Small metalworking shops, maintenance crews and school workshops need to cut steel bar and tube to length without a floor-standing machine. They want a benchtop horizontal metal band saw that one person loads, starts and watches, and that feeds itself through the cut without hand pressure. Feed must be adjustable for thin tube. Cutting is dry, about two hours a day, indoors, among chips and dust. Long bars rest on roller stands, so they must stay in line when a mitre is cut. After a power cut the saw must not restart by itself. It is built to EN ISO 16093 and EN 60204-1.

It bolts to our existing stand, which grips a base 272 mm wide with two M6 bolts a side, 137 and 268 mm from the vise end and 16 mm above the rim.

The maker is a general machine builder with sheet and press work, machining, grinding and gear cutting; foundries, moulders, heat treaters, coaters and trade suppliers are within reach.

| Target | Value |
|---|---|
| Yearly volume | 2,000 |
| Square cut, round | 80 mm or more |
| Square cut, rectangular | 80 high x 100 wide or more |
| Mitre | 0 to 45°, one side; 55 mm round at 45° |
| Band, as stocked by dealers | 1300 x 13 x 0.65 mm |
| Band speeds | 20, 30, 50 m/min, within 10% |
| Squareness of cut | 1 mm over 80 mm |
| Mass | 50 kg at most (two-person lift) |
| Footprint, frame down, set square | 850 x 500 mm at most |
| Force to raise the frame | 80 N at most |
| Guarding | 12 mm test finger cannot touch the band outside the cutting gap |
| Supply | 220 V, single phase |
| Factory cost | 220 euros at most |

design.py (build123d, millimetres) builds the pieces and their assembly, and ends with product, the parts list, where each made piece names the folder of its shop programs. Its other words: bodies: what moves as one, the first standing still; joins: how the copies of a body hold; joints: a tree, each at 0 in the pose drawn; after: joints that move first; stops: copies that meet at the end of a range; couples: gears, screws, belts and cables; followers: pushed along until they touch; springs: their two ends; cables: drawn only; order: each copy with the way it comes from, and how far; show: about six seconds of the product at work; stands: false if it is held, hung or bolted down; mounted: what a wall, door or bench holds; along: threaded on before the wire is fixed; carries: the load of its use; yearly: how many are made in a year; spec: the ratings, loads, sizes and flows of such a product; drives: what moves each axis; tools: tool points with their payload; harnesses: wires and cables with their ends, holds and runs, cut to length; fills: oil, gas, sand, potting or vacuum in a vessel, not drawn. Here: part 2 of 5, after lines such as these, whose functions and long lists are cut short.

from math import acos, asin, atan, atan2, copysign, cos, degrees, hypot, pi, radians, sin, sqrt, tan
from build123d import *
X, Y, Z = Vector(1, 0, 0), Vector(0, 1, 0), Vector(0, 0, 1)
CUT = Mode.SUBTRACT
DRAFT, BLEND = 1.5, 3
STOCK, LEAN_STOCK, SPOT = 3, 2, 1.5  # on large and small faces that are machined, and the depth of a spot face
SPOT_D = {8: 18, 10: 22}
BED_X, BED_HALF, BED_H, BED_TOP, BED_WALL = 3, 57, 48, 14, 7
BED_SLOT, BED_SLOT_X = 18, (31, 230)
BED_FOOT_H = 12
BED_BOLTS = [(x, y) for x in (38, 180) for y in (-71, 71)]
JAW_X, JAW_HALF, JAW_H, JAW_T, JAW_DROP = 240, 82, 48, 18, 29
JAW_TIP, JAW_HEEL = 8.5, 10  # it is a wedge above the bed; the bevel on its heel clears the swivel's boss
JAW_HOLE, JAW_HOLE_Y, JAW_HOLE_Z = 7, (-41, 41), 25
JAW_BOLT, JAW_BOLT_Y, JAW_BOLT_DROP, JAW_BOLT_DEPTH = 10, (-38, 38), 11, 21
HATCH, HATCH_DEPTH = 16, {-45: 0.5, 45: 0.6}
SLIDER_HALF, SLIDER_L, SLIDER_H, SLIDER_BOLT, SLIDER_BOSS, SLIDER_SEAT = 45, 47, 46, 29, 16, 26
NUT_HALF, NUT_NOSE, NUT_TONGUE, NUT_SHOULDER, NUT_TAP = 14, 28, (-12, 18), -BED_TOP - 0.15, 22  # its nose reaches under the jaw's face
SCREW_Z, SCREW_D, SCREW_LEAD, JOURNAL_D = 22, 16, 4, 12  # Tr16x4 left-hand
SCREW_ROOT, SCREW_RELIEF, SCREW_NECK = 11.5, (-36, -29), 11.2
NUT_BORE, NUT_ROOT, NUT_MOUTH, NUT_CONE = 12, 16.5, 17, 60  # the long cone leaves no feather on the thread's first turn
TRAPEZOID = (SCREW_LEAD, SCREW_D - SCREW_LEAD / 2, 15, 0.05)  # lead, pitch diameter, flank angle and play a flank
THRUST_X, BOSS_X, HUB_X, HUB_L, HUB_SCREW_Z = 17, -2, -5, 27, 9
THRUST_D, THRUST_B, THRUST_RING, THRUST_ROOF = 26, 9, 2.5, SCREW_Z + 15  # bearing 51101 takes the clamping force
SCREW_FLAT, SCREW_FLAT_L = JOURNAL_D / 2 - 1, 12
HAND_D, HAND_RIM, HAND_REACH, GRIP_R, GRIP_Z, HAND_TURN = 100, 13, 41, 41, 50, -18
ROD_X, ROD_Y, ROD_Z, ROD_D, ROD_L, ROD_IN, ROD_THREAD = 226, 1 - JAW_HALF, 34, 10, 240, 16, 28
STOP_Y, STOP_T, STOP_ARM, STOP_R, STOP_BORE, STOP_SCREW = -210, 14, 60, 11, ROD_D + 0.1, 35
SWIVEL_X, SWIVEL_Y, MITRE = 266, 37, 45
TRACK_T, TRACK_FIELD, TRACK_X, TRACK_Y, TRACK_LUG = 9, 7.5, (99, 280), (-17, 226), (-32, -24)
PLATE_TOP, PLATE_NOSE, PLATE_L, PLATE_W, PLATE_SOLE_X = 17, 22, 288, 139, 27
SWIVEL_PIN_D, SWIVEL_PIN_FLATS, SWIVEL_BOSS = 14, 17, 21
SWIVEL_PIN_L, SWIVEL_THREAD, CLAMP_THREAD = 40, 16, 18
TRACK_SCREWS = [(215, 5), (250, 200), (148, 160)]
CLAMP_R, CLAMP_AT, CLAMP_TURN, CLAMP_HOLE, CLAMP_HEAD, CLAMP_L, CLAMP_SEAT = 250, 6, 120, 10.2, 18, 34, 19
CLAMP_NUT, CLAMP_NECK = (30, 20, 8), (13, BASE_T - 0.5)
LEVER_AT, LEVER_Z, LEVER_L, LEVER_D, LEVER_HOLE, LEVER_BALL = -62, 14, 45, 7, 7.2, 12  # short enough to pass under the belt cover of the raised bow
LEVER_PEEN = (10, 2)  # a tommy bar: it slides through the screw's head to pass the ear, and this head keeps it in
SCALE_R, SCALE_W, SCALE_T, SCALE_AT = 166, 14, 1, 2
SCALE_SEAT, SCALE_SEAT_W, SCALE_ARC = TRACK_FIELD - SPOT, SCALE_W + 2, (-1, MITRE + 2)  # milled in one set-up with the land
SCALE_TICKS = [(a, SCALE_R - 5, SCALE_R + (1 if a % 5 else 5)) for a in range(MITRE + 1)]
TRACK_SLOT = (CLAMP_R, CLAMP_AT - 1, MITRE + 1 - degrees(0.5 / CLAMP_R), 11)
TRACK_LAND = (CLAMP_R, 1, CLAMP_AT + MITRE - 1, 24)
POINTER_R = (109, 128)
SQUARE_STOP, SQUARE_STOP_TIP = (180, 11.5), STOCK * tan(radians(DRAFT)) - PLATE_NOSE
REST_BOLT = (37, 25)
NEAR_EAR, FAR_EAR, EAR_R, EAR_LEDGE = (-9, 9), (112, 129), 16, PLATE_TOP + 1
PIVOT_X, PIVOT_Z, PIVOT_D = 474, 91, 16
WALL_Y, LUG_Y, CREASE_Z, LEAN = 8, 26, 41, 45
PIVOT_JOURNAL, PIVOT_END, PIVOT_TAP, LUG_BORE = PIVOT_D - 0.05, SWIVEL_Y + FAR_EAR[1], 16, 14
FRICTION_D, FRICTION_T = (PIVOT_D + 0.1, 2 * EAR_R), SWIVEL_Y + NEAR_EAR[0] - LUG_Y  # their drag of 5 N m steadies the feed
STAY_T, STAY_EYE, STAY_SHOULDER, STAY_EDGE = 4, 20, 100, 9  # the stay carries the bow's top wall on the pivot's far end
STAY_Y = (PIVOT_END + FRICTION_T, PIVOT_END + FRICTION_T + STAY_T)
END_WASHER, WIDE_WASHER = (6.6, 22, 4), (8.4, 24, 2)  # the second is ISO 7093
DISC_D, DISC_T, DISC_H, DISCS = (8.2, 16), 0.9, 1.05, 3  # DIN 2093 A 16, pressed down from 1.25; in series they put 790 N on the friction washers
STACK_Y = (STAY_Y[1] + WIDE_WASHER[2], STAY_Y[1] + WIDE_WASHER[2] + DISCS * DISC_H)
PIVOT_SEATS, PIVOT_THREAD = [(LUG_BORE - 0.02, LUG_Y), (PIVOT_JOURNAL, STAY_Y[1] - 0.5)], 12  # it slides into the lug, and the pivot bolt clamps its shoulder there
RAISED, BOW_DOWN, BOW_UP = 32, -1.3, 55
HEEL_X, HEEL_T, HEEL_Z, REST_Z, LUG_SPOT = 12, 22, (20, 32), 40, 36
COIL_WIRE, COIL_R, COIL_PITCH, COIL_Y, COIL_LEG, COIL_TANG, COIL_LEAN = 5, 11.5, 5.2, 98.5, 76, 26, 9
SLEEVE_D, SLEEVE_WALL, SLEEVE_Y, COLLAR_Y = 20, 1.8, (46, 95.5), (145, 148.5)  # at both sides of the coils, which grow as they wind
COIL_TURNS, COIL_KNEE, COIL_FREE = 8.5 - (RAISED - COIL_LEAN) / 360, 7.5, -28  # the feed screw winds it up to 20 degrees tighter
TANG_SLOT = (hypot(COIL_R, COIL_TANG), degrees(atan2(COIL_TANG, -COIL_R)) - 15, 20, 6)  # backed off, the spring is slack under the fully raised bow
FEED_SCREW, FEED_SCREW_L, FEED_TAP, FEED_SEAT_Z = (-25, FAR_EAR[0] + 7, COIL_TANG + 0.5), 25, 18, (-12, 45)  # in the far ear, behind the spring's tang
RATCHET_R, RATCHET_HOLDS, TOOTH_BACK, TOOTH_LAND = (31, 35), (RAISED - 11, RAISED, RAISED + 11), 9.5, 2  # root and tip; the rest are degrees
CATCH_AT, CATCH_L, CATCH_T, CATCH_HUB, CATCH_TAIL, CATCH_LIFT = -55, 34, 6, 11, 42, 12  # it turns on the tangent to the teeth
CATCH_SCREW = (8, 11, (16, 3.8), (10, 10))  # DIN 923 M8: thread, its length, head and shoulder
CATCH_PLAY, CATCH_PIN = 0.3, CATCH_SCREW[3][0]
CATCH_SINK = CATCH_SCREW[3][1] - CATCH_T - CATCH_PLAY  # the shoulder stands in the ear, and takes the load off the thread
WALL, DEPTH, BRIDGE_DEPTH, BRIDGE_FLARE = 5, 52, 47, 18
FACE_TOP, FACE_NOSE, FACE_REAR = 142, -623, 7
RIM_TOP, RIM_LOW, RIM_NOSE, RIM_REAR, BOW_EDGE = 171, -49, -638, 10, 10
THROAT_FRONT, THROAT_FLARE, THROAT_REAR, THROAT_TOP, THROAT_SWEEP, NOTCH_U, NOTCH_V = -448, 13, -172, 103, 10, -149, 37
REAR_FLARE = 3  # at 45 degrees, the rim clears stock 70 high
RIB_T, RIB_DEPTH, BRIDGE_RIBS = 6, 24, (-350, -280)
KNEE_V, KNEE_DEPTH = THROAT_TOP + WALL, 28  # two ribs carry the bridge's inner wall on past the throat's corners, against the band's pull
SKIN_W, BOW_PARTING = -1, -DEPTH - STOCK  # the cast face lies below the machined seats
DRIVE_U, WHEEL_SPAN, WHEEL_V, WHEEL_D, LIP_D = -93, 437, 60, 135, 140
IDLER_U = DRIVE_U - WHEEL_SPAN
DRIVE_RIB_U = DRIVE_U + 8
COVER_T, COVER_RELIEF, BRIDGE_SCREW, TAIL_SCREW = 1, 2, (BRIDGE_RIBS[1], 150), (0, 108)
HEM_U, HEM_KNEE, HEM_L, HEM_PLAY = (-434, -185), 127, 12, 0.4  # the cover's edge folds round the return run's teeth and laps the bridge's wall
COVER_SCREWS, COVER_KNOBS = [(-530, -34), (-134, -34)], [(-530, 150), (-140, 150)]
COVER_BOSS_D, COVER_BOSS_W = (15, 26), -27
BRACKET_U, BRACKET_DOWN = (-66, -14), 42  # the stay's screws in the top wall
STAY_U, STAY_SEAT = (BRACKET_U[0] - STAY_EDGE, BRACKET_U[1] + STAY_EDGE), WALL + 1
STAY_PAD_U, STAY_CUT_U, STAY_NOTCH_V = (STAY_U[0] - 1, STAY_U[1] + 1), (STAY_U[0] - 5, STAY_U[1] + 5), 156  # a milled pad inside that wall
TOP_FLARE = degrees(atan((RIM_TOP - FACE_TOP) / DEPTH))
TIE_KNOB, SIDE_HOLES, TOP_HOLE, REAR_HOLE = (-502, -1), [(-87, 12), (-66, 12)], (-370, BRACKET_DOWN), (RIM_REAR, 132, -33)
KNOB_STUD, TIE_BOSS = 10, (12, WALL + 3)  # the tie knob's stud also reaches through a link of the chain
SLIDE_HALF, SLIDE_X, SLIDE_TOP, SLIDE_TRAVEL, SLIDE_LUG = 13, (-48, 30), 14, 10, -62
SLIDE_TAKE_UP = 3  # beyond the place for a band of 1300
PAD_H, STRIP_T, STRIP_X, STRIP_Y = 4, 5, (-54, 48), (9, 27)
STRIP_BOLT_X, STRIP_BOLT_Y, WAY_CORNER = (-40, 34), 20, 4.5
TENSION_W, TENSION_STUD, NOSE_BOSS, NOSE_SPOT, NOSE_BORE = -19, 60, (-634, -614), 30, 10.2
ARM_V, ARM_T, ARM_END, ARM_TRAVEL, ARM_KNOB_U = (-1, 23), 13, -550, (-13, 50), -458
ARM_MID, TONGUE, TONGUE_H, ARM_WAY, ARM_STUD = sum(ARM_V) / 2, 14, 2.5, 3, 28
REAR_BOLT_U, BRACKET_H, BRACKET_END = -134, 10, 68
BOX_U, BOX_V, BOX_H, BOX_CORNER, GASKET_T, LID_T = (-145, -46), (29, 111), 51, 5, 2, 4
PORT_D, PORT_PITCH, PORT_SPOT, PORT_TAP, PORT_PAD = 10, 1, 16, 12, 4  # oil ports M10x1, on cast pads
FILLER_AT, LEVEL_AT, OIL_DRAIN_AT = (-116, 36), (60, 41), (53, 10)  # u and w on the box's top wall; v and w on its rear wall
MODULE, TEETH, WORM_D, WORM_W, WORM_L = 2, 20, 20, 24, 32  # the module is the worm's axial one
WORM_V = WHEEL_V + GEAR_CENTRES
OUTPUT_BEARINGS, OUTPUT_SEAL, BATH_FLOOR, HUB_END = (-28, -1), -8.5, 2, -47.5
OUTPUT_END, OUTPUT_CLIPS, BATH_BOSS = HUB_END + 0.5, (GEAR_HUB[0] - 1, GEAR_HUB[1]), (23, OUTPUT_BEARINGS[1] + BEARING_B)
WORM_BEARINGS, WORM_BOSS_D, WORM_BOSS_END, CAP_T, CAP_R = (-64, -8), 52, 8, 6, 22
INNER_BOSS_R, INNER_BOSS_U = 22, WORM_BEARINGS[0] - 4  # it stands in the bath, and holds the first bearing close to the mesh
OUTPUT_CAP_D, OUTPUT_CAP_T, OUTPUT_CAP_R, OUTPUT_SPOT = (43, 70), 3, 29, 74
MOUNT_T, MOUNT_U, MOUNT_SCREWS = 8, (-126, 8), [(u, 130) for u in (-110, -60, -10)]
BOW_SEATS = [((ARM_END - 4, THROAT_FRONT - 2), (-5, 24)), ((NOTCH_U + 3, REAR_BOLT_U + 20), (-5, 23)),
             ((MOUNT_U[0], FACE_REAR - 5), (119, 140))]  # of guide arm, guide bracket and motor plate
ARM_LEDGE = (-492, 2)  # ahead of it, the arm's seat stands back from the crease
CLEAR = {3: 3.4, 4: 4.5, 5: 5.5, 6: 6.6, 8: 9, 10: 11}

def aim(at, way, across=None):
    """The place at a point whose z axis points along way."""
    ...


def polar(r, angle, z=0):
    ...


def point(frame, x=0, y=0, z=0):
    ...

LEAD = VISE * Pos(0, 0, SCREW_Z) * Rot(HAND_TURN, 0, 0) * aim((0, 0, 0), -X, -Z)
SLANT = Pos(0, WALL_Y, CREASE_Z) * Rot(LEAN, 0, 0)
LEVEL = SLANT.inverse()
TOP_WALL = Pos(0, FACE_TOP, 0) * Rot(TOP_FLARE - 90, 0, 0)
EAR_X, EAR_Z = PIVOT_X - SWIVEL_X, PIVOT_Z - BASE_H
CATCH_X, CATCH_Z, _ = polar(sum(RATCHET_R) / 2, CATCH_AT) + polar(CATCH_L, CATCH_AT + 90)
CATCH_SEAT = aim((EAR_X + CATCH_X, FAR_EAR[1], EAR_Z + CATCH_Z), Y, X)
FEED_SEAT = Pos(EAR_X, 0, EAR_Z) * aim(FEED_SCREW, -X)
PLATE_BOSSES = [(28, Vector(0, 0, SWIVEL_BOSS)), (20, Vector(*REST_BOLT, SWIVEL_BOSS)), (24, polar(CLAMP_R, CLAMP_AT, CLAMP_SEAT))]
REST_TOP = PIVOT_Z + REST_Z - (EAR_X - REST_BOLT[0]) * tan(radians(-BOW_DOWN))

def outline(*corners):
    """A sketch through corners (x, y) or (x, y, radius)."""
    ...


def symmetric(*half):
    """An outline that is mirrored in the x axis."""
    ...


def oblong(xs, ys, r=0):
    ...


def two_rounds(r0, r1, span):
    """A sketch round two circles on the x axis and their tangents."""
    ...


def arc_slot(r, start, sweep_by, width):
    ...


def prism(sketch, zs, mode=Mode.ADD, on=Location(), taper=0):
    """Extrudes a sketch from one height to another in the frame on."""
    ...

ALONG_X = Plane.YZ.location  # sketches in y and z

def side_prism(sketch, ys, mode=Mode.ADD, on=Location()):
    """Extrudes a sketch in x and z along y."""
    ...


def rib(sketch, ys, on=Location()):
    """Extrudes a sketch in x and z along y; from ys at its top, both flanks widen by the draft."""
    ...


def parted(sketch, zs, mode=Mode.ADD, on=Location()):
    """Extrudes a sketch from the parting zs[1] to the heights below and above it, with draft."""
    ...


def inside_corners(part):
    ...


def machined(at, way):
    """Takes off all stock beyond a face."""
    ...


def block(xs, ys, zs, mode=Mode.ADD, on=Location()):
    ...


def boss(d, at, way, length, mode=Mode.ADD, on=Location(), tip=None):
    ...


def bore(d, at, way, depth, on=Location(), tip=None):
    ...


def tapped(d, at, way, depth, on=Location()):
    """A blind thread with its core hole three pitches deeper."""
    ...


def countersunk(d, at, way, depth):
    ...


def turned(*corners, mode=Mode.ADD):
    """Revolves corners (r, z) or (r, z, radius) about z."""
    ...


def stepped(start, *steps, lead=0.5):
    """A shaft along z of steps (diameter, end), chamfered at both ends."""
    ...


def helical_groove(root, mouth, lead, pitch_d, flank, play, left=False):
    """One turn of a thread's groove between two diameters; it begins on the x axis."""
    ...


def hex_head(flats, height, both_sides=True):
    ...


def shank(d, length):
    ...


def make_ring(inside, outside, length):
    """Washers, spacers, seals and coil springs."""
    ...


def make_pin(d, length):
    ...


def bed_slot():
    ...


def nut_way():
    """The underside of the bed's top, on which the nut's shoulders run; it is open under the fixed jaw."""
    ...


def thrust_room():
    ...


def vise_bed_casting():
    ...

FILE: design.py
def make_vise_bed():
    with BuildPart() as bed:
        add(vise_bed_casting())
        for at, way in (((0, 0, 0), -Z), ((0, 0, BED_H), Z), ((JAW_X, 0, 0), X), ((BOSS_X, 0, 0), -X)):
            machined(at, way)
        prism(nut_way(), (0, BED_H - BED_TOP), CUT)
        prism(thrust_room(), (0, THRUST_ROOF), CUT)
        prism(bed_slot(), (BED_H - BED_TOP, BED_H), CUT)
        bore(JOURNAL_D, (BOSS_X, 0, SCREW_Z), X, 30)
        for at in BED_BOLTS:
            bore(CLEAR[8], at, Z, BED_FOOT_H)
            bore(SPOT_D[8], (*at, BED_FOOT_H - SPOT), Z, 2 * SPOT)
        for y in JAW_BOLT_Y:
            tapped(JAW_BOLT, (JAW_X, y, BED_H - JAW_BOLT_DROP), -X, JAW_BOLT_DEPTH)
        bore(SPOT_D[10], (ROD_X, ROD_Y, ROD_Z), -Y, 2 * SPOT)
        tapped(ROD_D, (ROD_X, ROD_Y, ROD_Z), Y, ROD_IN + 3)
    return bed.part


def hatch_lines():
    """The ends of the V grooves in the fixed jaw's face, along their roots."""
    lines = []
    for slant, depth in HATCH_DEPTH.items():
        run = tan(radians(slant))
        for k in range(-6, 7):
            heights = sorted(JAW_H / 2 + (y - k * HATCH) / run for y in (-JAW_HALF - 2, JAW_HALF + 2))
            lines.append([Vector(depth, k * HATCH + (z - JAW_H / 2) * run, z) for z in (max(heights[0], -2), min(heights[1], JAW_H + 2))])
    return lines


def fixed_jaw_casting():
    with BuildPart() as jaw:
        prism(oblong((-JAW_HALF, JAW_HALF), (-JAW_DROP, JAW_H), 2.5), (-STOCK, JAW_T), on=ALONG_X, taper=DRAFT)
        side_prism(outline((JAW_T, 0), (JAW_TIP, JAW_H), (JAW_T + 1, JAW_H)), (-JAW_HALF, JAW_HALF), CUT)
        side_prism(outline((JAW_T, JAW_HEEL - JAW_DROP), (JAW_HEEL, -JAW_DROP), (JAW_T + 1, -JAW_DROP)), (-JAW_HALF, JAW_HALF), CUT)
        back = jaw.faces().filter_by(lambda face: face.normal_at().X > 0.7).edges()
        fillet([edge for edge in back if back.count(edge) == 1], 1.5)
    return jaw.part


def make_fixed_jaw():
    """Its face stands on the origin, level with the bed."""
    with BuildPart() as jaw:
        add(fixed_jaw_casting())
        machined((0, 0, 0), -X)
        for depth in HATCH_DEPTH.values():
            with BuildPart(mode=CUT):
                for start, end in hatch_lines():
                    if start.X == depth:
                        prism(outline((-1, -1), (0, 0), (-1, 1)), (0, (end - start).length), on=aim(start, end - start, X))
                        revolve(aim(start, end - start, X) * outline((0, 0), (-1, -1), (-1, 0)), Axis(start, X), 180)
        for y in JAW_HOLE_Y:
            bore(JAW_HOLE, (0, y, JAW_HOLE_Z), X, JAW_T)
        for y in JAW_BOLT_Y:
            bore(CLEAR[JAW_BOLT], (0, y, -JAW_BOLT_DROP), X, JAW_T)
            bore(SPOT_D[JAW_BOLT], (JAW_T - SPOT, y, -JAW_BOLT_DROP), X, 2 * SPOT)
    return jaw.part


def moving_jaw_casting():
    sole, plate, web, face = 10, 8, 6, LEAN_STOCK + 1.5
    with BuildPart() as jaw:
        section = outline((face, -LEAN_STOCK), (face, SLIDER_H), (-plate, SLIDER_H, 2), (-plate - 1, sole, BLEND), (-SLIDER_L, sole, 2), (-SLIDER_L - 0.5, -LEAN_STOCK))
        rib(section, (0.5 - SLIDER_HALF, SLIDER_HALF - 0.5))
        side_prism(outline((face, -LEAN_STOCK), (face, SLIDER_H), (LEAN_STOCK, SLIDER_H)), (-50, 50), CUT)
        for y in (2.5 - SLIDER_HALF, SLIDER_HALF - 2.5 - web):
            rib(outline((2 - SLIDER_L, sole - 1), (-plate + 1, sole - 1), (-plate + 1, SLIDER_H - 10)), (y, y + web))
        boss(25, (-SLIDER_BOLT, 0, sole), Z, SLIDER_BOSS + LEAN_STOCK - sole, tip=24)
        fillet(inside_corners(jaw.part).filter_by(Axis.Y, reverse=True), 1.5)
    return jaw.part


def make_moving_jaw():
    with BuildPart() as jaw:
        add(moving_jaw_casting())
        machined((0, 0, 0), -Z)
        machined((0, 0, 0), X)
        bore(SLIDER_SEAT, (-SLIDER_BOLT, 0, SLIDER_BOSS), Z, STOCK)
        bore(CLEAR[8], (-SLIDER_BOLT, 0, 0), Z, SLIDER_BOSS)
    return jaw.part


def nut_tongue(stock=0):
    half = BED_SLOT / 2 - 0.1 + stock
    return oblong((NUT_TONGUE[0] - stock, NUT_TONGUE[1] + stock), (-half, half), 5 + stock)


def vise_nut_casting():
    parting, low = NUT_SHOULDER + LEAN_STOCK, SCREW_Z - BED_H - 15
    with BuildPart() as nut:
        prism(oblong((-NUT_HALF, NUT_NOSE), (-16, 16), 2), (parting, low), taper=DRAFT)
        prism(outline((-15.5, parting), (-14.5, low, 14), (14.5, low, 14), (15.5, parting)), (-NUT_HALF, NUT_NOSE), Mode.INTERSECT, ALONG_X)
        prism(nut_tongue(LEAN_STOCK - 0.2), (parting, LEAN_STOCK), taper=DRAFT)
    return nut.part


def vise_nut_blank():
    """Bored for its thread, and clear of the screw in its nose."""
    z = SCREW_Z - BED_H
    with BuildPart() as nut:
        add(vise_nut_casting())
        bore(NUT_BORE, (-NUT_HALF, 0, z), X, 2 * NUT_HALF)
        bore(NUT_MOUTH, (NUT_HALF, 0, z), X, NUT_NOSE - NUT_HALF)
        for side in (-1, 1):
            bore(NUT_MOUTH, (side * NUT_HALF, 0, z), X * -side, (NUT_MOUTH - SCREW_ROOT) / 2 / tan(radians(NUT_CONE / 2)), tip=SCREW_ROOT)
    return nut.part


def make_vise_nut():
    """Hangs from the jaw through the bed's slot."""
    screw = VISE_NUT.inverse() * LEAD
    middle = round(point(screw.inverse()).Z / SCREW_LEAD)
    groove = helical_groove(NUT_ROOT, NUT_BORE - 1, *TRAPEZOID, left=True)
    with BuildPart() as nut:
        add(vise_nut_blank())
        machined((0, 0, NUT_SHOULDER), Z)
        prism(nut_tongue(), (NUT_SHOULDER, 0))
        add([screw * Pos(0, 0, (k + 0.5) * SCREW_LEAD) * groove for k in range(middle - 5, middle + 4)], mode=CUT)
        bore(8, (0, 0, 0), -Z, NUT_TAP)
    return nut.part


def lead_screw_blank():
    with BuildPart() as blank:
        stepped(2 - JAW_X, (SCREW_D, SCREW_RELIEF[0]), (SCREW_NECK, SCREW_RELIEF[1]), (SCREW_D, -THRUST_X - THRUST_B), (JOURNAL_D - 0.05, HUB_L - HUB_X), lead=1)
    return blank.part


def make_lead_screw():
    """z points to the hand wheel, from the base's end."""
    groove = helical_groove(SCREW_ROOT, SCREW_D + 1, *TRAPEZOID, left=True)
    flat = HUB_SCREW_Z - HUB_X
    with BuildPart() as screw:
        add(lead_screw_blank())
        add([Pos(0, 0, z) * groove for z in range(-JAW_X - SCREW_LEAD, SCREW_RELIEF[0] + SCREW_LEAD, SCREW_LEAD)], mode=CUT)
        block((SCREW_FLAT, JOURNAL_D), (-6, 6), (flat - SCREW_FLAT_L / 2, flat + SCREW_FLAT_L / 2), CUT)
    return screw.part


def hand_wheel_casting():
    rim = (HAND_D - HAND_RIM) / 2
    with BuildPart() as wheel:
        turned((0, -LEAN_STOCK), (14, -LEAN_STOCK, 1), (15, 21, 4), (rim, HAND_REACH - 3), (rim - 5, HAND_REACH + 1.5), (13, HUB_L + 1, 4), (0, HUB_L + 1))
        with Locations((0, 0, HAND_REACH)):
            Torus(rim, HAND_RIM / 2)
        fillet(inside_corners(wheel.part), BLEND)
        with BuildPart() as spoke:
            rib(outline((12, HUB_L - 2), (GRIP_R, HAND_REACH - 2), (GRIP_R, HAND_REACH + 5), (14, HUB_L + 4, 2.5)), (-3, 3))
            fillet([edge for edge in spoke.edges().filter_by(Axis.Y, reverse=True) if edge.center().X < GRIP_R - 1], 1.8)
            boss(15, (GRIP_R, 0, HAND_REACH - 5), Z, GRIP_Z + LEAN_STOCK - HAND_REACH + 5, tip=14)
            fillet(inside_corners(spoke.part), 2)
        fillet(inside_corners(wheel.part), 1.5)
    return wheel.part


def make_hand_wheel():
    with BuildPart() as wheel:
        add(hand_wheel_casting())
        machined((0, 0, 0), -Z)
        machined((0, 0, GRIP_Z), Z)
        bore(6, (GRIP_R, 0, GRIP_Z), -Z, 18)
        bore(JOURNAL_D, (0, 0, 0), Z, HAND_REACH)
        bore(6, (0, 0, HUB_SCREW_Z), X, 16)
    return wheel.part


def make_grip():
    with BuildPart() as grip:
        turned((0, 0), (6.5, 0), (6.5, 6), (9, 58, 3), (0, 58))
        shank(6, 9)
    return grip.part


def make_stop_rod():
    return make_pin(ROD_D, ROD_L)


def stock_stop_casting():
    with BuildPart() as stop:
        parted(two_rounds(STOP_R, 8.5, STOP_ARM - 2), (0, STOP_T / 2, STOP_T))
        fillet(stop.edges().group_by(Axis.Z)[-1] + stop.edges().group_by(Axis.Z)[0], 1.5)
        boss(11, (STOP_ARM - 2, 0, STOP_T), Z, 48, tip=8.5)
        fillet(stop.edges().group_by(Axis.Z)[-1], 2)
        fillet(inside_corners(stop.part), 1.2)
    return stop.part


def make_stock_stop():
    """z runs along the rod, toward the band."""
    with BuildPart() as stop:
        add(stock_stop_casting())
        bore(STOP_BORE, (0, 0, 0), Z, STOP_T)
        bore(6, (0, 0, STOP_T / 2), -Y, STOP_R + 1)
    return stop.part


# ---------------------------------------------------------------- swivel and pivot
def track_casting():
    x, (x0, x1), (y0, y1), (outer, inner), top = SQUARE_STOP[0], TRACK_X, TRACK_Y, TRACK_LUG, PLATE_TOP + 1
    with BuildPart() as track:
        prism(outline((152, y0, 5), (x1 + LEAN_STOCK, y0, 8), (x1 + LEAN_STOCK, y1, 14), (156, y1, 30), (x0, 124, 8), (152, 44, 60)), (0, TRACK_FIELD), taper=2)
        prism(arc_slot(*TRACK_LAND), (TRACK_FIELD, TRACK_T + STOCK), taper=5)
        lug = outline((y0 + 3, 0), (y0 + 3, 5), (inner + 0.3, 5, 2), (inner, top, 2), (outer - LEAN_STOCK, top, 2), (outer - LEAN_STOCK - 0.5, 0))
        rib(lug, (-x - 8, -x + 8), Rot(0, 0, 90))
        fillet(inside_corners(track.part), 2)
    return track.part


def make_track():
    x, z = SQUARE_STOP
    with BuildPart() as track:
        add(track_casting())
        machined((0, TRACK_LUG[0], 0), -Y)
        machined((TRACK_X[1], 0, 0), X)
        block(TRACK_X, TRACK_Y, (TRACK_T, PLATE_TOP), CUT)
        prism(arc_slot(SCALE_R, *SCALE_ARC, SCALE_SEAT_W), (SCALE_SEAT, TRACK_T), CUT, Rot(0, 0, SCALE_AT))
        bore(6, (x, TRACK_LUG[0], z), Y, TRACK_LUG[1] - TRACK_LUG[0] + 2)
        prism(arc_slot(*TRACK_SLOT), (0, TRACK_T), CUT)
        for at in TRACK_SCREWS:
            countersunk(8, (*at, TRACK_FIELD), -Z, TRACK_FIELD)
    return track.part


def make_mitre_scale():
    with BuildPart() as strip:
        prism(arc_slot(SCALE_R, *SCALE_ARC, SCALE_W), (0, SCALE_T))
        with BuildPart(mode=CUT):
            for angle, *radii in SCALE_TICKS:
                block(radii, (-0.15, 0.15), (SCALE_T - 0.3, SCALE_T), on=Rot(0, 0, angle))
    return strip.part


def make_pointer():
    """Its tip is bent down 45 degrees through the plate's window."""
    heel, knee, drop = POINTER_R[0] - 7, SCALE_R - 13, PLATE_TOP - SCALE_SEAT - SCALE_T - 1
    t, slant = SCALE_T, SCALE_T * sqrt(0.5)
    with BuildPart() as pointer:
        side_prism(outline((heel, 0), (knee, 0, t), (knee + drop, -drop), (knee + drop + slant, slant - drop), (knee + t * tan(pi / 8), t, 2 * t), (heel, t)), (-6, 6))
        for side in (-1, 1):
            prism(outline((0, side * 0.5), (0, side * 7), (-6, side * 7)), (-1, 2), CUT, Pos(knee + drop, 0, -drop) * Rot(0, 45, 0))
        for r in POINTER_R:
            bore(CLEAR[4], (r, 0, 0), Z, 1)
    return pointer.part


def swivel_plate_casting():
    pivot, foot, sole = Pos(EAR_X, 0, EAR_Z), PLATE_TOP - 1 - EAR_Z, TRACK_T - STOCK
    heel = [point(Rot(0, BOW_UP, 0), HEEL_X, 0, z) for z in (11.5, 27)]
    # the near ear stops the raised bow, the far one holds the spring and the catch
    with BuildSketch(mode=Mode.PRIVATE) as near_ear:
        add(outline((-31, foot), (31, foot), (heel[1].X, heel[1].Z, 1), (heel[0].X, heel[0].Z), (EAR_R - 0.3, 2), (-14.5, 5)))
        Circle(EAR_R)
    with BuildSketch(mode=Mode.PRIVATE) as far_ear:
        add(outline((-24, foot), (60, foot), (58, 4, 11), (16, 4, 4), (4, COIL_TANG + 11, 8), (-26.5, COIL_TANG + 11, 3), (-27.5, -4, 14), (-17, -12, 3)))
        Circle(EAR_R)
    with BuildPart() as plate:
        plan = outline((0, -PLATE_NOSE), (PLATE_L, -PLATE_NOSE, 5), (PLATE_L, PLATE_W, 12), (152, PLATE_W, 12), (56, 43, 20), (20, 43, 12), tuple(polar(PLATE_NOSE, 127))[:2])
        with BuildSketch(mode=Mode.PRIVATE) as nosed:
            add(plan)
            Circle(PLATE_NOSE)
        prism(nosed.sketch, (sole, PLATE_TOP), taper=DRAFT)
        fillet(plate.edges().group_by(Axis.Z)[-1], 1.5)
        turned((0, -LEAN_STOCK), (PLATE_NOSE - 3, -LEAN_STOCK), (PLATE_NOSE - 2.7, sole, 2), (PLATE_NOSE - 0.5, sole), (0, TRACK_T))
        for d, (x, y, top) in PLATE_BOSSES:
            boss(d, (x, y, PLATE_TOP), Z, top + LEAN_STOCK - PLATE_TOP, tip=d - 2)
        rib(near_ear.sketch, (NEAR_EAR[0] - LEAN_STOCK, NEAR_EAR[1] - 1), pivot)
        rib(far_ear.sketch, (FAR_EAR[0] + 1, FAR_EAR[1] + LEAN_STOCK), pivot)
        for x in (-11, 11):
            side_prism(outline((x - 5, foot), (x - 3.5, -17, 2), (x + 3.5, -17, 2), (x + 5, foot)), (NEAR_EAR[0], FAR_EAR[1]), on=pivot)
        rib(outline((62, PLATE_TOP - 1), (EAR_X - 6, PLATE_TOP - 1), (EAR_X - 6, PLATE_TOP + 16), (66, PLATE_TOP + 5, 3)), (8, 14), Rot(0, 0, 10))
        fillet(inside_corners(plate.part).filter_by_position(Axis.Z, PLATE_TOP - 1, EAR_Z - 20), 2)
        prism(oblong((SCALE_R - 14, SCALE_R + 7), (-12, 12), 5), (PLATE_TOP + 1, sole), CUT, Rot(0, 0, SCALE_AT), DRAFT)
    return plate.part


def make_swivel_plate():
    pivot = Pos(EAR_X, 0, EAR_Z)
    with BuildPart() as plate:
        add(swivel_plate_casting())
        machined((0, 0, 0), -Z)
        block((PLATE_SOLE_X, PLATE_L), (-PLATE_NOSE, PLATE_W), (0, TRACK_T), CUT)
        for d, at in PLATE_BOSSES:
            bore(d + 1, at, Z, LEAN_STOCK)
        for ys in ((-PLATE_NOSE, NEAR_EAR[0]), (FAR_EAR[1], PLATE_W)):
            block((EAR_X - 40, PLATE_L), ys, (EAR_LEDGE, 2 * EAR_Z), CUT)
        bore(PIVOT_D, (0, NEAR_EAR[0], 0), Y, FAR_EAR[1] - NEAR_EAR[0], pivot)
        side_prism(arc_slot(*TANG_SLOT), FAR_EAR, CUT, pivot)
        block((FEED_SCREW[0] - STOCK, FEED_SCREW[0]), (FAR_EAR[0] - STOCK, PLATE_W), FEED_SEAT_Z, CUT, pivot)
        tapped(6, (0, 0, 0), -Z, FEED_TAP, FEED_SEAT)
        bore(CATCH_SCREW[0], (0, 0, 0), -Z, FAR_EAR[1] - FAR_EAR[0] + 1, CATCH_SEAT)
        bore(CATCH_PIN, (0, 0, 0), -Z, CATCH_SINK, CATCH_SEAT)
        bore(SWIVEL_PIN_D, (0, 0, 0), Z, SWIVEL_BOSS)
        bore(8, REST_BOLT, Z, SWIVEL_BOSS)
        bore(CLAMP_HOLE, polar(CLAMP_R, CLAMP_AT), Z, CLAMP_SEAT)
        for r in POINTER_R:
            bore(4, polar(r, SCALE_AT), Z, PLATE_TOP)
    return plate.part


def make_swivel_pin():
    """A shoulder bolt: it is drawn down on the base and leaves the plate free to turn."""
    with BuildPart() as pin:
        hex_head(SWIVEL_PIN_FLATS, 7, both_sides=False)
        boss(SWIVEL_PIN_D - 0.05, (0, 0, 0), -Z, SWIVEL_BOSS + 0.1)
        shank(10, SWIVEL_PIN_L)
    return pin.part


def make_clamp_screw():
    with BuildPart() as screw:
        turned((0, 0), (CLAMP_HEAD / 2, 0), (CLAMP_HEAD / 2, LEVER_Z + 8, 2), (0, LEVER_Z + 8))
        shank(10, CLAMP_L)
        bore(LEVER_HOLE, (-CLAMP_HEAD / 2, 0, LEVER_Z), X, CLAMP_HEAD)
    return screw.part


def make_clamp_lever(peened=True):
    (d, height), neck = LEVER_PEEN, -CLAMP_HEAD / 2
    with BuildPart() as lever:
        boss(LEVER_D, (0, 0, neck), Z, LEVER_L - neck)
        with Locations((0, 0, LEVER_L)):
            Sphere(LEVER_BALL / 2)
        if peened:
            turned((0, neck), (d / 2, neck), (d / 2, neck - height, height / 2), (0, neck - height))
        else:
            boss(LEVER_D, (0, 0, neck), -Z, round(height * (d / LEVER_D) ** 2))
    return lever.part


def make_clamp_nut():
    """Its neck runs in the base's slot."""
    with BuildPart() as nut:
        Box(*CLAMP_NUT, align=(Align.CENTER, Align.CENTER, Align.MAX))
        Box(CLAMP_NECK[0], CLAMP_NUT[1], CLAMP_NECK[1], align=(Align.CENTER, Align.CENTER, Align.MIN))
        Hole(5)
    return nut.part


def pivot_shaft_blank(stock=0):
    with BuildPart() as shaft:
        stepped(WALL_Y + 0.5, *[(min(d + 2 * stock, PIVOT_D), end) for d, end in PIVOT_SEATS], (8, STACK_Y[1] + PIVOT_THREAD), lead=1)
    return shaft.part


def make_pivot_shaft():
    """z is the base's y."""
    with BuildPart() as shaft:
        add(pivot_shaft_blank())
        tapped(6, (0, 0, WALL_Y + 0.5), Z, PIVOT_TAP)
    return shaft.part


def make_friction_washer():
    return make_ring(*FRICTION_D, FRICTION_T)


def stay_leg():
    """In the level bow's x and z: it narrows to an eye round the pivot, with the catch's teeth behind it."""
    (front, rear), (root, tip), low = STAY_U, RATCHET_R, CATCH_AT + BOW_DOWN - 5
    ahead = degrees(atan2(STAY_SHOULDER, front) + acos(STAY_EYE / hypot(front, STAY_SHOULDER)))
    under = 360 + low - degrees(acos(STAY_EYE / root))
    teeth = [polar(r, CATCH_AT + hold - back) for hold in RATCHET_HOLDS for r, back in ((root, TOOTH_BACK), (tip, TOOTH_LAND), (tip, 0), (root, 0))]
    with BuildSketch(mode=Mode.PRIVATE) as leg:
        with BuildLine():
            eye = CenterArc((0, 0), STAY_EYE, ahead, under - ahead)
            Line(eye @ 1, polar(root, low))
            RadiusArc(polar(root, low), teeth[0], -root)
            Polyline(teeth)
            rim = RadiusArc(teeth[-1], polar(root, 20), -root)
            Polyline(rim @ 1, (rear, STAY_SHOULDER), (front, STAY_SHOULDER), eye @ 0)
        make_face()
    return leg.sketch


def make_pivot_stay(bored=True):
    """Its flange lies on the pad inside the bow's top wall."""
    wall, (inner, outer), t = SLANT * TOP_WALL, STAY_Y, STAY_T
    over, under = (tuple(point(wall, 0, BRACKET_DOWN - STAY_EDGE, -inset))[1:] for inset in (STAY_SEAT, STAY_SEAT + t))
    knee = lambda start, y, r: (y, start[1] - (y - start[0]) * tan(radians(LEAN - TOP_FLARE)), r)
    with BuildPart() as stay:
        prism(outline(over, knee(over, outer, 2 * t), (outer, STAY_SHOULDER), (inner, STAY_SHOULDER), knee(under, inner, t), under), STAY_U, on=ALONG_X)
        side_prism(stay_leg(), STAY_Y)
        for u in BRACKET_U:
            bore(CLEAR[5], (u, BRACKET_DOWN, -STAY_SEAT), -Z, t, wall)
        if bored:
            bore(PIVOT_D, (0, inner, 0), Y, t)
    return stay.part


def make_bow_catch():
    """Its nose points along -x, and the teeth lie toward y. When the tail is lifted, the heel under the nose lands on the ear's ledge."""
    nose, reach, slant = -CATCH_L, (RATCHET_R[1] - RATCHET_R[0]) / 2, CATCH_AT + 90
    lifted = radians(slant + CATCH_LIFT)
    heel = (EAR_Z + CATCH_Z - EAR_LEDGE - CATCH_L * sin(lifted)) / cos(lifted)
    with BuildPart() as catch:
        with BuildSketch() as plan:
            add(outline((nose, reach, 0.3), (nose, -heel), (nose + 14, -13, 10), (CATCH_HUB, -13), (0, CATCH_HUB - 1), (-15, -reach - 0.4, 6), (nose + 4.5, -reach - 0.4, 1), (nose + 0.6, reach)))
            add(Rot(0, 0, -slant) * two_rounds(CATCH_HUB, CATCH_HUB, CATCH_TAIL - CATCH_HUB))
            Circle((CATCH_PIN + CATCH_PLAY) / 2, mode=CUT)
        extrude(plan.sketch, CATCH_T)
    return catch.part


def make_pivot_end_washer():
    return make_ring(*END_WASHER)


def make_disc_spring():
    inside, outside = (d / 2 for d in DISC_D)
    with BuildPart() as disc:
        turned((inside, DISC_H - DISC_T), (outside, 0), (outside, DISC_T), (inside, DISC_H))
    return disc.part


def make_pivot_sleeve():
    return make_ring(SLEEVE_D - 2 * SLEEVE_WALL, SLEEVE_D, SLEEVE_Y[1] - SLEEVE_Y[0])


def make_pivot_collar():
    return make_ring(SLEEVE_D - 2 * SLEEVE_WALL, SLEEVE_D, COLLAR_Y[1] - COLLAR_Y[0])


def bow_spring_path():
    """Leg, eight and a half coils, leg and tang; z runs along the pivot shaft, x is the base's."""
    with BuildLine(mode=Mode.PRIVATE) as path:
        coil = Helix(COIL_PITCH, COIL_PITCH * COIL_TURNS, COIL_R, mode=Mode.PRIVATE).rotate(Axis.Z, RAISED - COIL_LEAN)
        Line(coil @ 0 + polar(COIL_LEG, RAISED - COIL_LEAN - 90), coil @ 0)
        add(coil)
        knee = coil @ 1 - Y * COIL_TANG
        FilletPolyline(coil @ 1, knee, (knee.X, knee.Y, SWIVEL_Y + FAR_EAR[1] - 3 - COIL_Y), radius=COIL_KNEE)
    return path.wire()


def make_bow_spring():
    path = bow_spring_path()
    with BuildPart() as spring:
        with BuildSketch(Plane(path @ 0, z_dir=path % 0)):
            Circle(COIL_WIRE / 2)
        sweep(path=path, is_frenet=True)
    return spring.part

# ---------------------------------------------------------------- bow
def pan_section(w, wall=0):
    """The bow's outline at depth w; with a wall, the room inside it."""
    f = -w / DEPTH
    low = w * tan(radians(LEAN)) + wall / cos(radians(LEAN))
    top = FACE_TOP + f * (RIM_TOP - FACE_TOP) - wall / cos(radians(TOP_FLARE))
    nose = FACE_NOSE + f * (RIM_NOSE - FACE_NOSE) + wall
    rear = FACE_REAR + f * (RIM_REAR - FACE_REAR) - wall
    r = (top - low) / 2
    with BuildSketch(Plane.XY.offset(w), mode=Mode.PRIVATE) as sketch:
        with BuildLine():
            Polyline((nose + r, low), (rear, low), (rear, top), (nose + r, top))
            ThreePointArc((nose + r, top), (nose, low + r), (nose + r, low))
        make_face()
    return sketch.sketch


def throat_section(w, wall=0):
    f = -w / DEPTH
    front, rear, top = THROAT_FRONT + f * THROAT_FLARE - wall, THROAT_REAR + f * REAR_FLARE + wall, THROAT_TOP + f * BRIDGE_FLARE + wall
    return Pos(0, 0, w) * outline((front, -80), (rear, -80), (rear, top, 12 + wall), (front - THROAT_SWEEP, top, 7 + wall), (front, top - 40, 60))


def pivot_lug():
    """The lug with its two seats, and the heel that stops the raised bow."""
    with BuildPart(mode=Mode.PRIVATE) as lug:
        side_prism(outline((-36, 31.5, 4), (17, 43, 11), (21, -5, 22), (7, -36, 4), (-20, -36, 4)), (WALL_Y, LUG_Y - 1), on=LEVEL)
        fillet(lug.faces().sort_by(Axis.Y.located(LEVEL))[0].edges(), BLEND)
        boss(LUG_SPOT - 5, (0, WALL_Y, 0), -Y, LEAN_STOCK, on=LEVEL, tip=LUG_SPOT - 11)
        boss(LUG_SPOT - 1, (0, LUG_Y - 1, 0), Y, STOCK, on=LEVEL, tip=LUG_SPOT - 3)
        block((HEEL_X - HEEL_T, HEEL_X), (LUG_Y - 2, 47), HEEL_Z, on=LEVEL)
    return lug.part


def slide_way(stock=0):
    half = SLIDE_HALF + 0.3 - stock
    return Pos(IDLER_U, WHEEL_V) * oblong((SLIDE_X[0] - SLIDE_TAKE_UP + stock, SLIDE_X[1] + SLIDE_TRAVEL - stock), (-half, half), WAY_CORNER)


def arm_way():
    return oblong((ARM_END + 2, THROAT_FRONT + 12), (ARM_MID - TONGUE / 2, ARM_MID + TONGUE / 2), WAY_CORNER)


def hem_land():
    """In v and w: what is cut from the bridge's wall for the cover's folded edge. The land lies level over the stock."""
    knee, rise = HEM_KNEE + HEM_PLAY, DEPTH - BRIDGE_DEPTH
    return [(knee - 15, 15 - DEPTH), (knee - rise, -BRIDGE_DEPTH), (knee + 3, -BRIDGE_DEPTH), (knee + 3, -DEPTH - 1), (knee - 15, -DEPTH - 1)]


def stay_pad(inset, to):
    """In v and w: the stay's pad from one depth under the top wall's outside to another."""
    top, rim = BRACKET_DOWN - STAY_EDGE - 2, BRACKET_DOWN + 30
    return [tuple(point(TOP_WALL, 0, down, -depth))[1:] for down, depth in ((top - 8, inset), (top, to), (rim, to), (rim, inset))]


def stay_cut():
    """In v and w: what is milled from that pad."""
    return [tuple(point(TOP_WALL, 0, BRACKET_DOWN + down, -STAY_SEAT - depth))[1:] for down, depth in ((-19, 0), (-13, STOCK), (25, STOCK), (25, 0))]


def bow_seats():
    """The raised seats on the face; those of the guides stand out over the crease."""
    ((u0, u1), (v0, v1)), (u, v) = BOW_SEATS[0], ARM_LEDGE
    arm = outline((u0, v, 2), (u, v, 3), (u, v0, 2), (u1, v0, 2), (u1, v1, 2), (u0, v1, 2))
    with BuildPart(mode=Mode.PRIVATE) as seats:
        for plan in (arm, *[oblong(*spans, 2) for spans in BOW_SEATS[1:]]):
            prism(plan, (SKIN_W - WALL + 0.5, STOCK), taper=2 * DRAFT)
    return seats.part


def bow_pattern():
    """The bow's outside as cast."""
    r, drive = WORM_BOSS_D / 2, Pos(DRIVE_U, WHEEL_V)
    with BuildPart(mode=Mode.PRIVATE) as bow:
        loft([pan_section(SKIN_W), pan_section(BOW_PARTING)], ruled=True)
        fillet(bow.edges().group_by(Axis.Z)[-1].sort_by(Axis.X)[:-1], BOW_EDGE)
        fillet(bow.faces().sort_by(Axis.X)[-1].edges().sort_by(Axis.Z)[1:], BLEND)
        with BuildPart() as nose:
            rib(outline((-15.5, -DEPTH), (-13.8, 14, 13.7), (13.8, 14, 13.7), (15.5, -DEPTH)), (NOSE_BOSS[0] - LEAN_STOCK, NOSE_BOSS[1]), Pos(0, WHEEL_V, TENSION_W) * Rot(0, 0, -90))
            fillet(nose.faces().sort_by(Axis.X)[0].edges().sort_by(Axis.Z)[1:], 1.5)
        fillet(bow.edges(Select.NEW).filter_by_position(Axis.Z, BOW_PARTING + 1, 0), 2)
        with BuildPart() as bosses:
            for at in COVER_SCREWS:
                boss(COVER_BOSS_D[1], (*at, -DEPTH), Z, DEPTH + COVER_BOSS_W, tip=COVER_BOSS_D[0])
            fillet(bosses.edges().group_by(Axis.Z)[-1], 2)
        fillet(bow.edges(Select.NEW), 1.5)
        # a half-round rib runs out from the gearbox's corner toward the lug
        root, tip = Vector(BOX_U[1] - 20, BOX_V[0] + 12, SKIN_W - 3), Vector(FACE_REAR - 2, 4, SKIN_W - 3)
        boss(26, root, tip - root, (tip - root).length, tip=4.5)
        # the gearbox and the tensioner's pad, blended into the face
        prism(oblong(BOX_U, BOX_V, BOX_CORNER), (BOX_H + STOCK, SKIN_W - 1), taper=-DRAFT)
        prism(oblong((STRIP_X[0] - 2, STRIP_X[1] + 2), (-28, 28), 3), (SKIN_W - 1, PAD_H + STOCK), on=Pos(IDLER_U, WHEEL_V), taper=3)
        face = bow.faces().filter_by(Plane.XY).filter_by_position(Axis.Z, SKIN_W - 0.1, SKIN_W + 0.1)[0]
        fillet([edge for wire in face.inner_wires() for edge in wire.edges()], BLEND)
        add(bow_seats())
        arch = Rot(0, 0, 90) * symmetric((SKIN_W - 4, r + 5), (SKIN_W, r + 5), (SKIN_W, r + 1, BLEND), (WORM_W + r, r, r - 0.1))
        rib(arch, (BOX_U[1] - 4, WORM_BOSS_END + LEAN_STOCK), Pos(0, WORM_V) * Rot(0, 0, -90))
        # the pads of the oil ports
        pad, sole, (u, filler), (v, level) = PORT_SPOT / 2 + SPOT, SKIN_W - 1, FILLER_AT, LEVEL_AT
        rib(outline((u - pad - 2, sole), (u - pad - 0.5, filler + pad, pad), (u + pad + 0.5, filler + pad, pad), (u + pad + 2, sole)), (BOX_V[1] - 1, BOX_V[1] + PORT_PAD))
        fillet(bow.edges(Select.NEW), 2)
        with BuildPart() as rear_pad:
            prism(oblong(BOX_U, BOX_V, BOX_CORNER), (BOX_H + STOCK, sole), taper=-DRAFT)
            rib(outline((OIL_DRAIN_AT[0] - pad - 2, sole), (v - pad, level + pad, pad), (WORM_V - pad, level + pad - 3), (WORM_V - pad, sole)), (-BOX_U[1] - PORT_PAD, 1 - BOX_U[1]), Rot(0, 0, 90))
            fillet(rear_pad.edges(Select.NEW).filter_by_position(Axis.Z, 0, BOX_H), 2)
        add(pivot_lug())
        machined((0, 0, BOW_PARTING), -Z)
        machined((0, RIM_LOW - LEAN_STOCK, -DEPTH), (0, -1, tan(radians(2 * DRAFT))))
        with BuildPart(mode=CUT) as bath:
            prism(outline(*mouth_corners()), (BOX_H + STOCK, BATH_FLOOR), taper=DRAFT)
            prism(two_rounds(BATH_BOSS[0], 14, 30), (0, BATH_BOSS[1]), CUT, drive * Rot(0, 0, -90), 2 * DRAFT)
            fillet(bath.edges().group_by(Axis.Z)[0], 2)
            with BuildPart(mode=CUT) as inner_boss:
                side, crown = WORM_V - INNER_BOSS_R, WORM_W + INNER_BOSS_R
                rib(outline((side - 1, 0), (side + 0.2, crown, INNER_BOSS_R - 1), (BOX_V[1], crown), (BOX_V[1], 0)), (-BOX_U[1], -INNER_BOSS_U - 0.5), Rot(0, 0, 90))
                fillet(inner_boss.faces().sort_by(Axis.X)[0].edges().filter_by_position(Axis.Z, 1, crown).filter_by_position(Axis.Y, 0, BOX_V[1] - 1), 1.5)
            fillet(bath.edges(Select.NEW), 1.5)
    return bow.part


def bow_bosses():
    """Pads, bosses and ribs that stand on the inside of the face, and the root of the pivot lug."""
    half = RIB_T / 2
    plans = [
        (oblong((ARM_END - 4, THROAT_FRONT + 20), (-30, ARM_V[1] + 1), 6), 14), (oblong((THROAT_REAR - 10, REAR_BOLT_U + 12), (-30, ARM_V[1]), 6), 14),
        *[(oblong((u - 9, u + side), (v - 9, RIM_TOP), 8), 15) for (u, v), side in zip(MOUNT_SCREWS, (9, 9, 30))],
        *[(oblong((u - 9, u + 9), (v - 14, RIM_TOP + 20), 8), DEPTH + 10) for u, v in COVER_KNOBS],
        *[(oblong((u - 8, u + 8), (v - 30, v + 7), 7), DEPTH + 10) for u, v in COVER_SCREWS],
        (Pos(BRIDGE_SCREW) * oblong((-7, 7), (-7, 40), 6), DEPTH + 10), (Pos(TAIL_SCREW) * oblong((-7, 20), (-7, 7), 6), DEPTH + 10),
        *[(oblong((u - half, u + half), (THROAT_TOP - 10, RIM_TOP)), RIB_DEPTH) for u in BRIDGE_RIBS],
        (oblong((THROAT_REAR - 10, RIM_REAR + 10), (WHEEL_V - half, WHEEL_V + half)), RIB_DEPTH),
        (oblong((DRIVE_RIB_U - half, DRIVE_RIB_U + half), (-40, RIM_TOP)), RIB_DEPTH - 4),
        *[(oblong(us, (KNEE_V - half, KNEE_V + half)), KNEE_DEPTH) for us in ((RIM_NOSE, THROAT_FRONT + 10), (THROAT_REAR - 10, DRIVE_RIB_U))]]
    bosses = []
    for plan, depth in plans:
        with BuildPart(mode=Mode.PRIVATE) as form:
            prism(plan, (0, -depth), taper=DRAFT)
            fillet(form.edges().group_by(Axis.Z)[0], 2)
        bosses.append(form.part)
    with BuildPart(mode=Mode.PRIVATE) as lug_root:
        prism(oblong((-35, 40), (0, LUG_Y - 1), 5), (-60, 80), on=LEVEL * Rot(0, -12, 0))
    with BuildPart(mode=Mode.PRIVATE) as tie_boss:
        boss(TIE_BOSS[0], (TIE_KNOB[0], WALL_Y, TIE_KNOB[1]), Y, TIE_BOSS[1], on=LEVEL)
    with BuildPart(mode=Mode.PRIVATE) as pad:
        prism(outline(*stay_pad(WALL - 0.5, STAY_SEAT + LEAN_STOCK)), STAY_PAD_U, on=ALONG_X)
    return [*bosses, lug_root.part, tie_boss.part, pad.part]


def bow_core():
    """The room for wheels and band, less the ribs and bosses that stand in it, and the throat."""
    rest = LEVEL * Rot(0, -BOW_DOWN, 0) * Pos(-EAR_X, SWIVEL_Y, -PIVOT_Z) * Pos(*REST_BOLT, REST_TOP)
    drive, below = Pos(DRIVE_U, WHEEL_V), BOW_PARTING - 2
    with BuildPart(mode=Mode.PRIVATE) as room:
        loft([pan_section(SKIN_W - WALL, WALL), pan_section(BOW_PARTING - 1, WALL)], ruled=True)
        with BuildPart(mode=CUT):
            loft([throat_section(0, WALL), throat_section(below, WALL)], ruled=True)
            # the front wall leaves a way for the band and its shield
            prism(outline((-90, -20), (26, -20, 4), (28, below - 1), (-90, below - 1)), (RIM_NOSE, 0), CUT, ALONG_X)
        bore(OUTPUT_SPOT - 2, (0, 0, 0), -Z, STOCK - OUTPUT_BEARINGS[0], drive, tip=OUTPUT_SPOT - 5)
        fillet(room.edges().group_by(Axis.Z)[-1], BOW_EDGE - WALL)
        with BuildPart(mode=CUT) as bosses:
            prism(outline((-14, 0), (-13, TENSION_W - 13, 12), (13, TENSION_W - 13, 12), (14, 0)), (RIM_NOSE, NOSE_BOSS[1]), on=Pos(0, WHEEL_V) * ALONG_X)
            fillet(bosses.edges().group_by(Axis.X)[-1], 1.5)
            add(bow_bosses())
        fillet(room.edges(Select.NEW), 2)
        # openings for the swivel plate's ear, the tension slide and the rear guide
        block((0, 25), (LUG_Y - 1, 70), (-30, HEEL_Z[0]), on=LEVEL)
        add(pivot_lug(), mode=CUT)
        prism(slide_way(STOCK), (-10, PAD_H + STOCK + 1), taper=2)
        prism(oblong((THROAT_REAR - 10, NOTCH_U), (-70, NOTCH_V), 1.5), (STOCK + 1, BOW_PARTING - 1), taper=-1)
        with BuildPart() as throat:
            prism(oblong((RIM_NOSE, RIM_REAR), (-100, RIM_TOP)), (SKIN_W, BOW_PARTING - 1))
            with BuildPart(mode=CUT) as frame:
                add(throat.part)
                loft([throat_section(0), throat_section(below)], ruled=True, mode=CUT)
                fillet(frame.faces().sort_by(Axis.Z)[-1].inner_wires()[0].edges(), BOW_EDGE)
            add(bow_seats(), mode=CUT)
        # the pad that lands on the rest bolt
        block((-10, 10), (-10, 10), (-30, 0), on=rest)
        block((-4, 5), (-7, 8), (0, 16), CUT, rest)
    return room.part
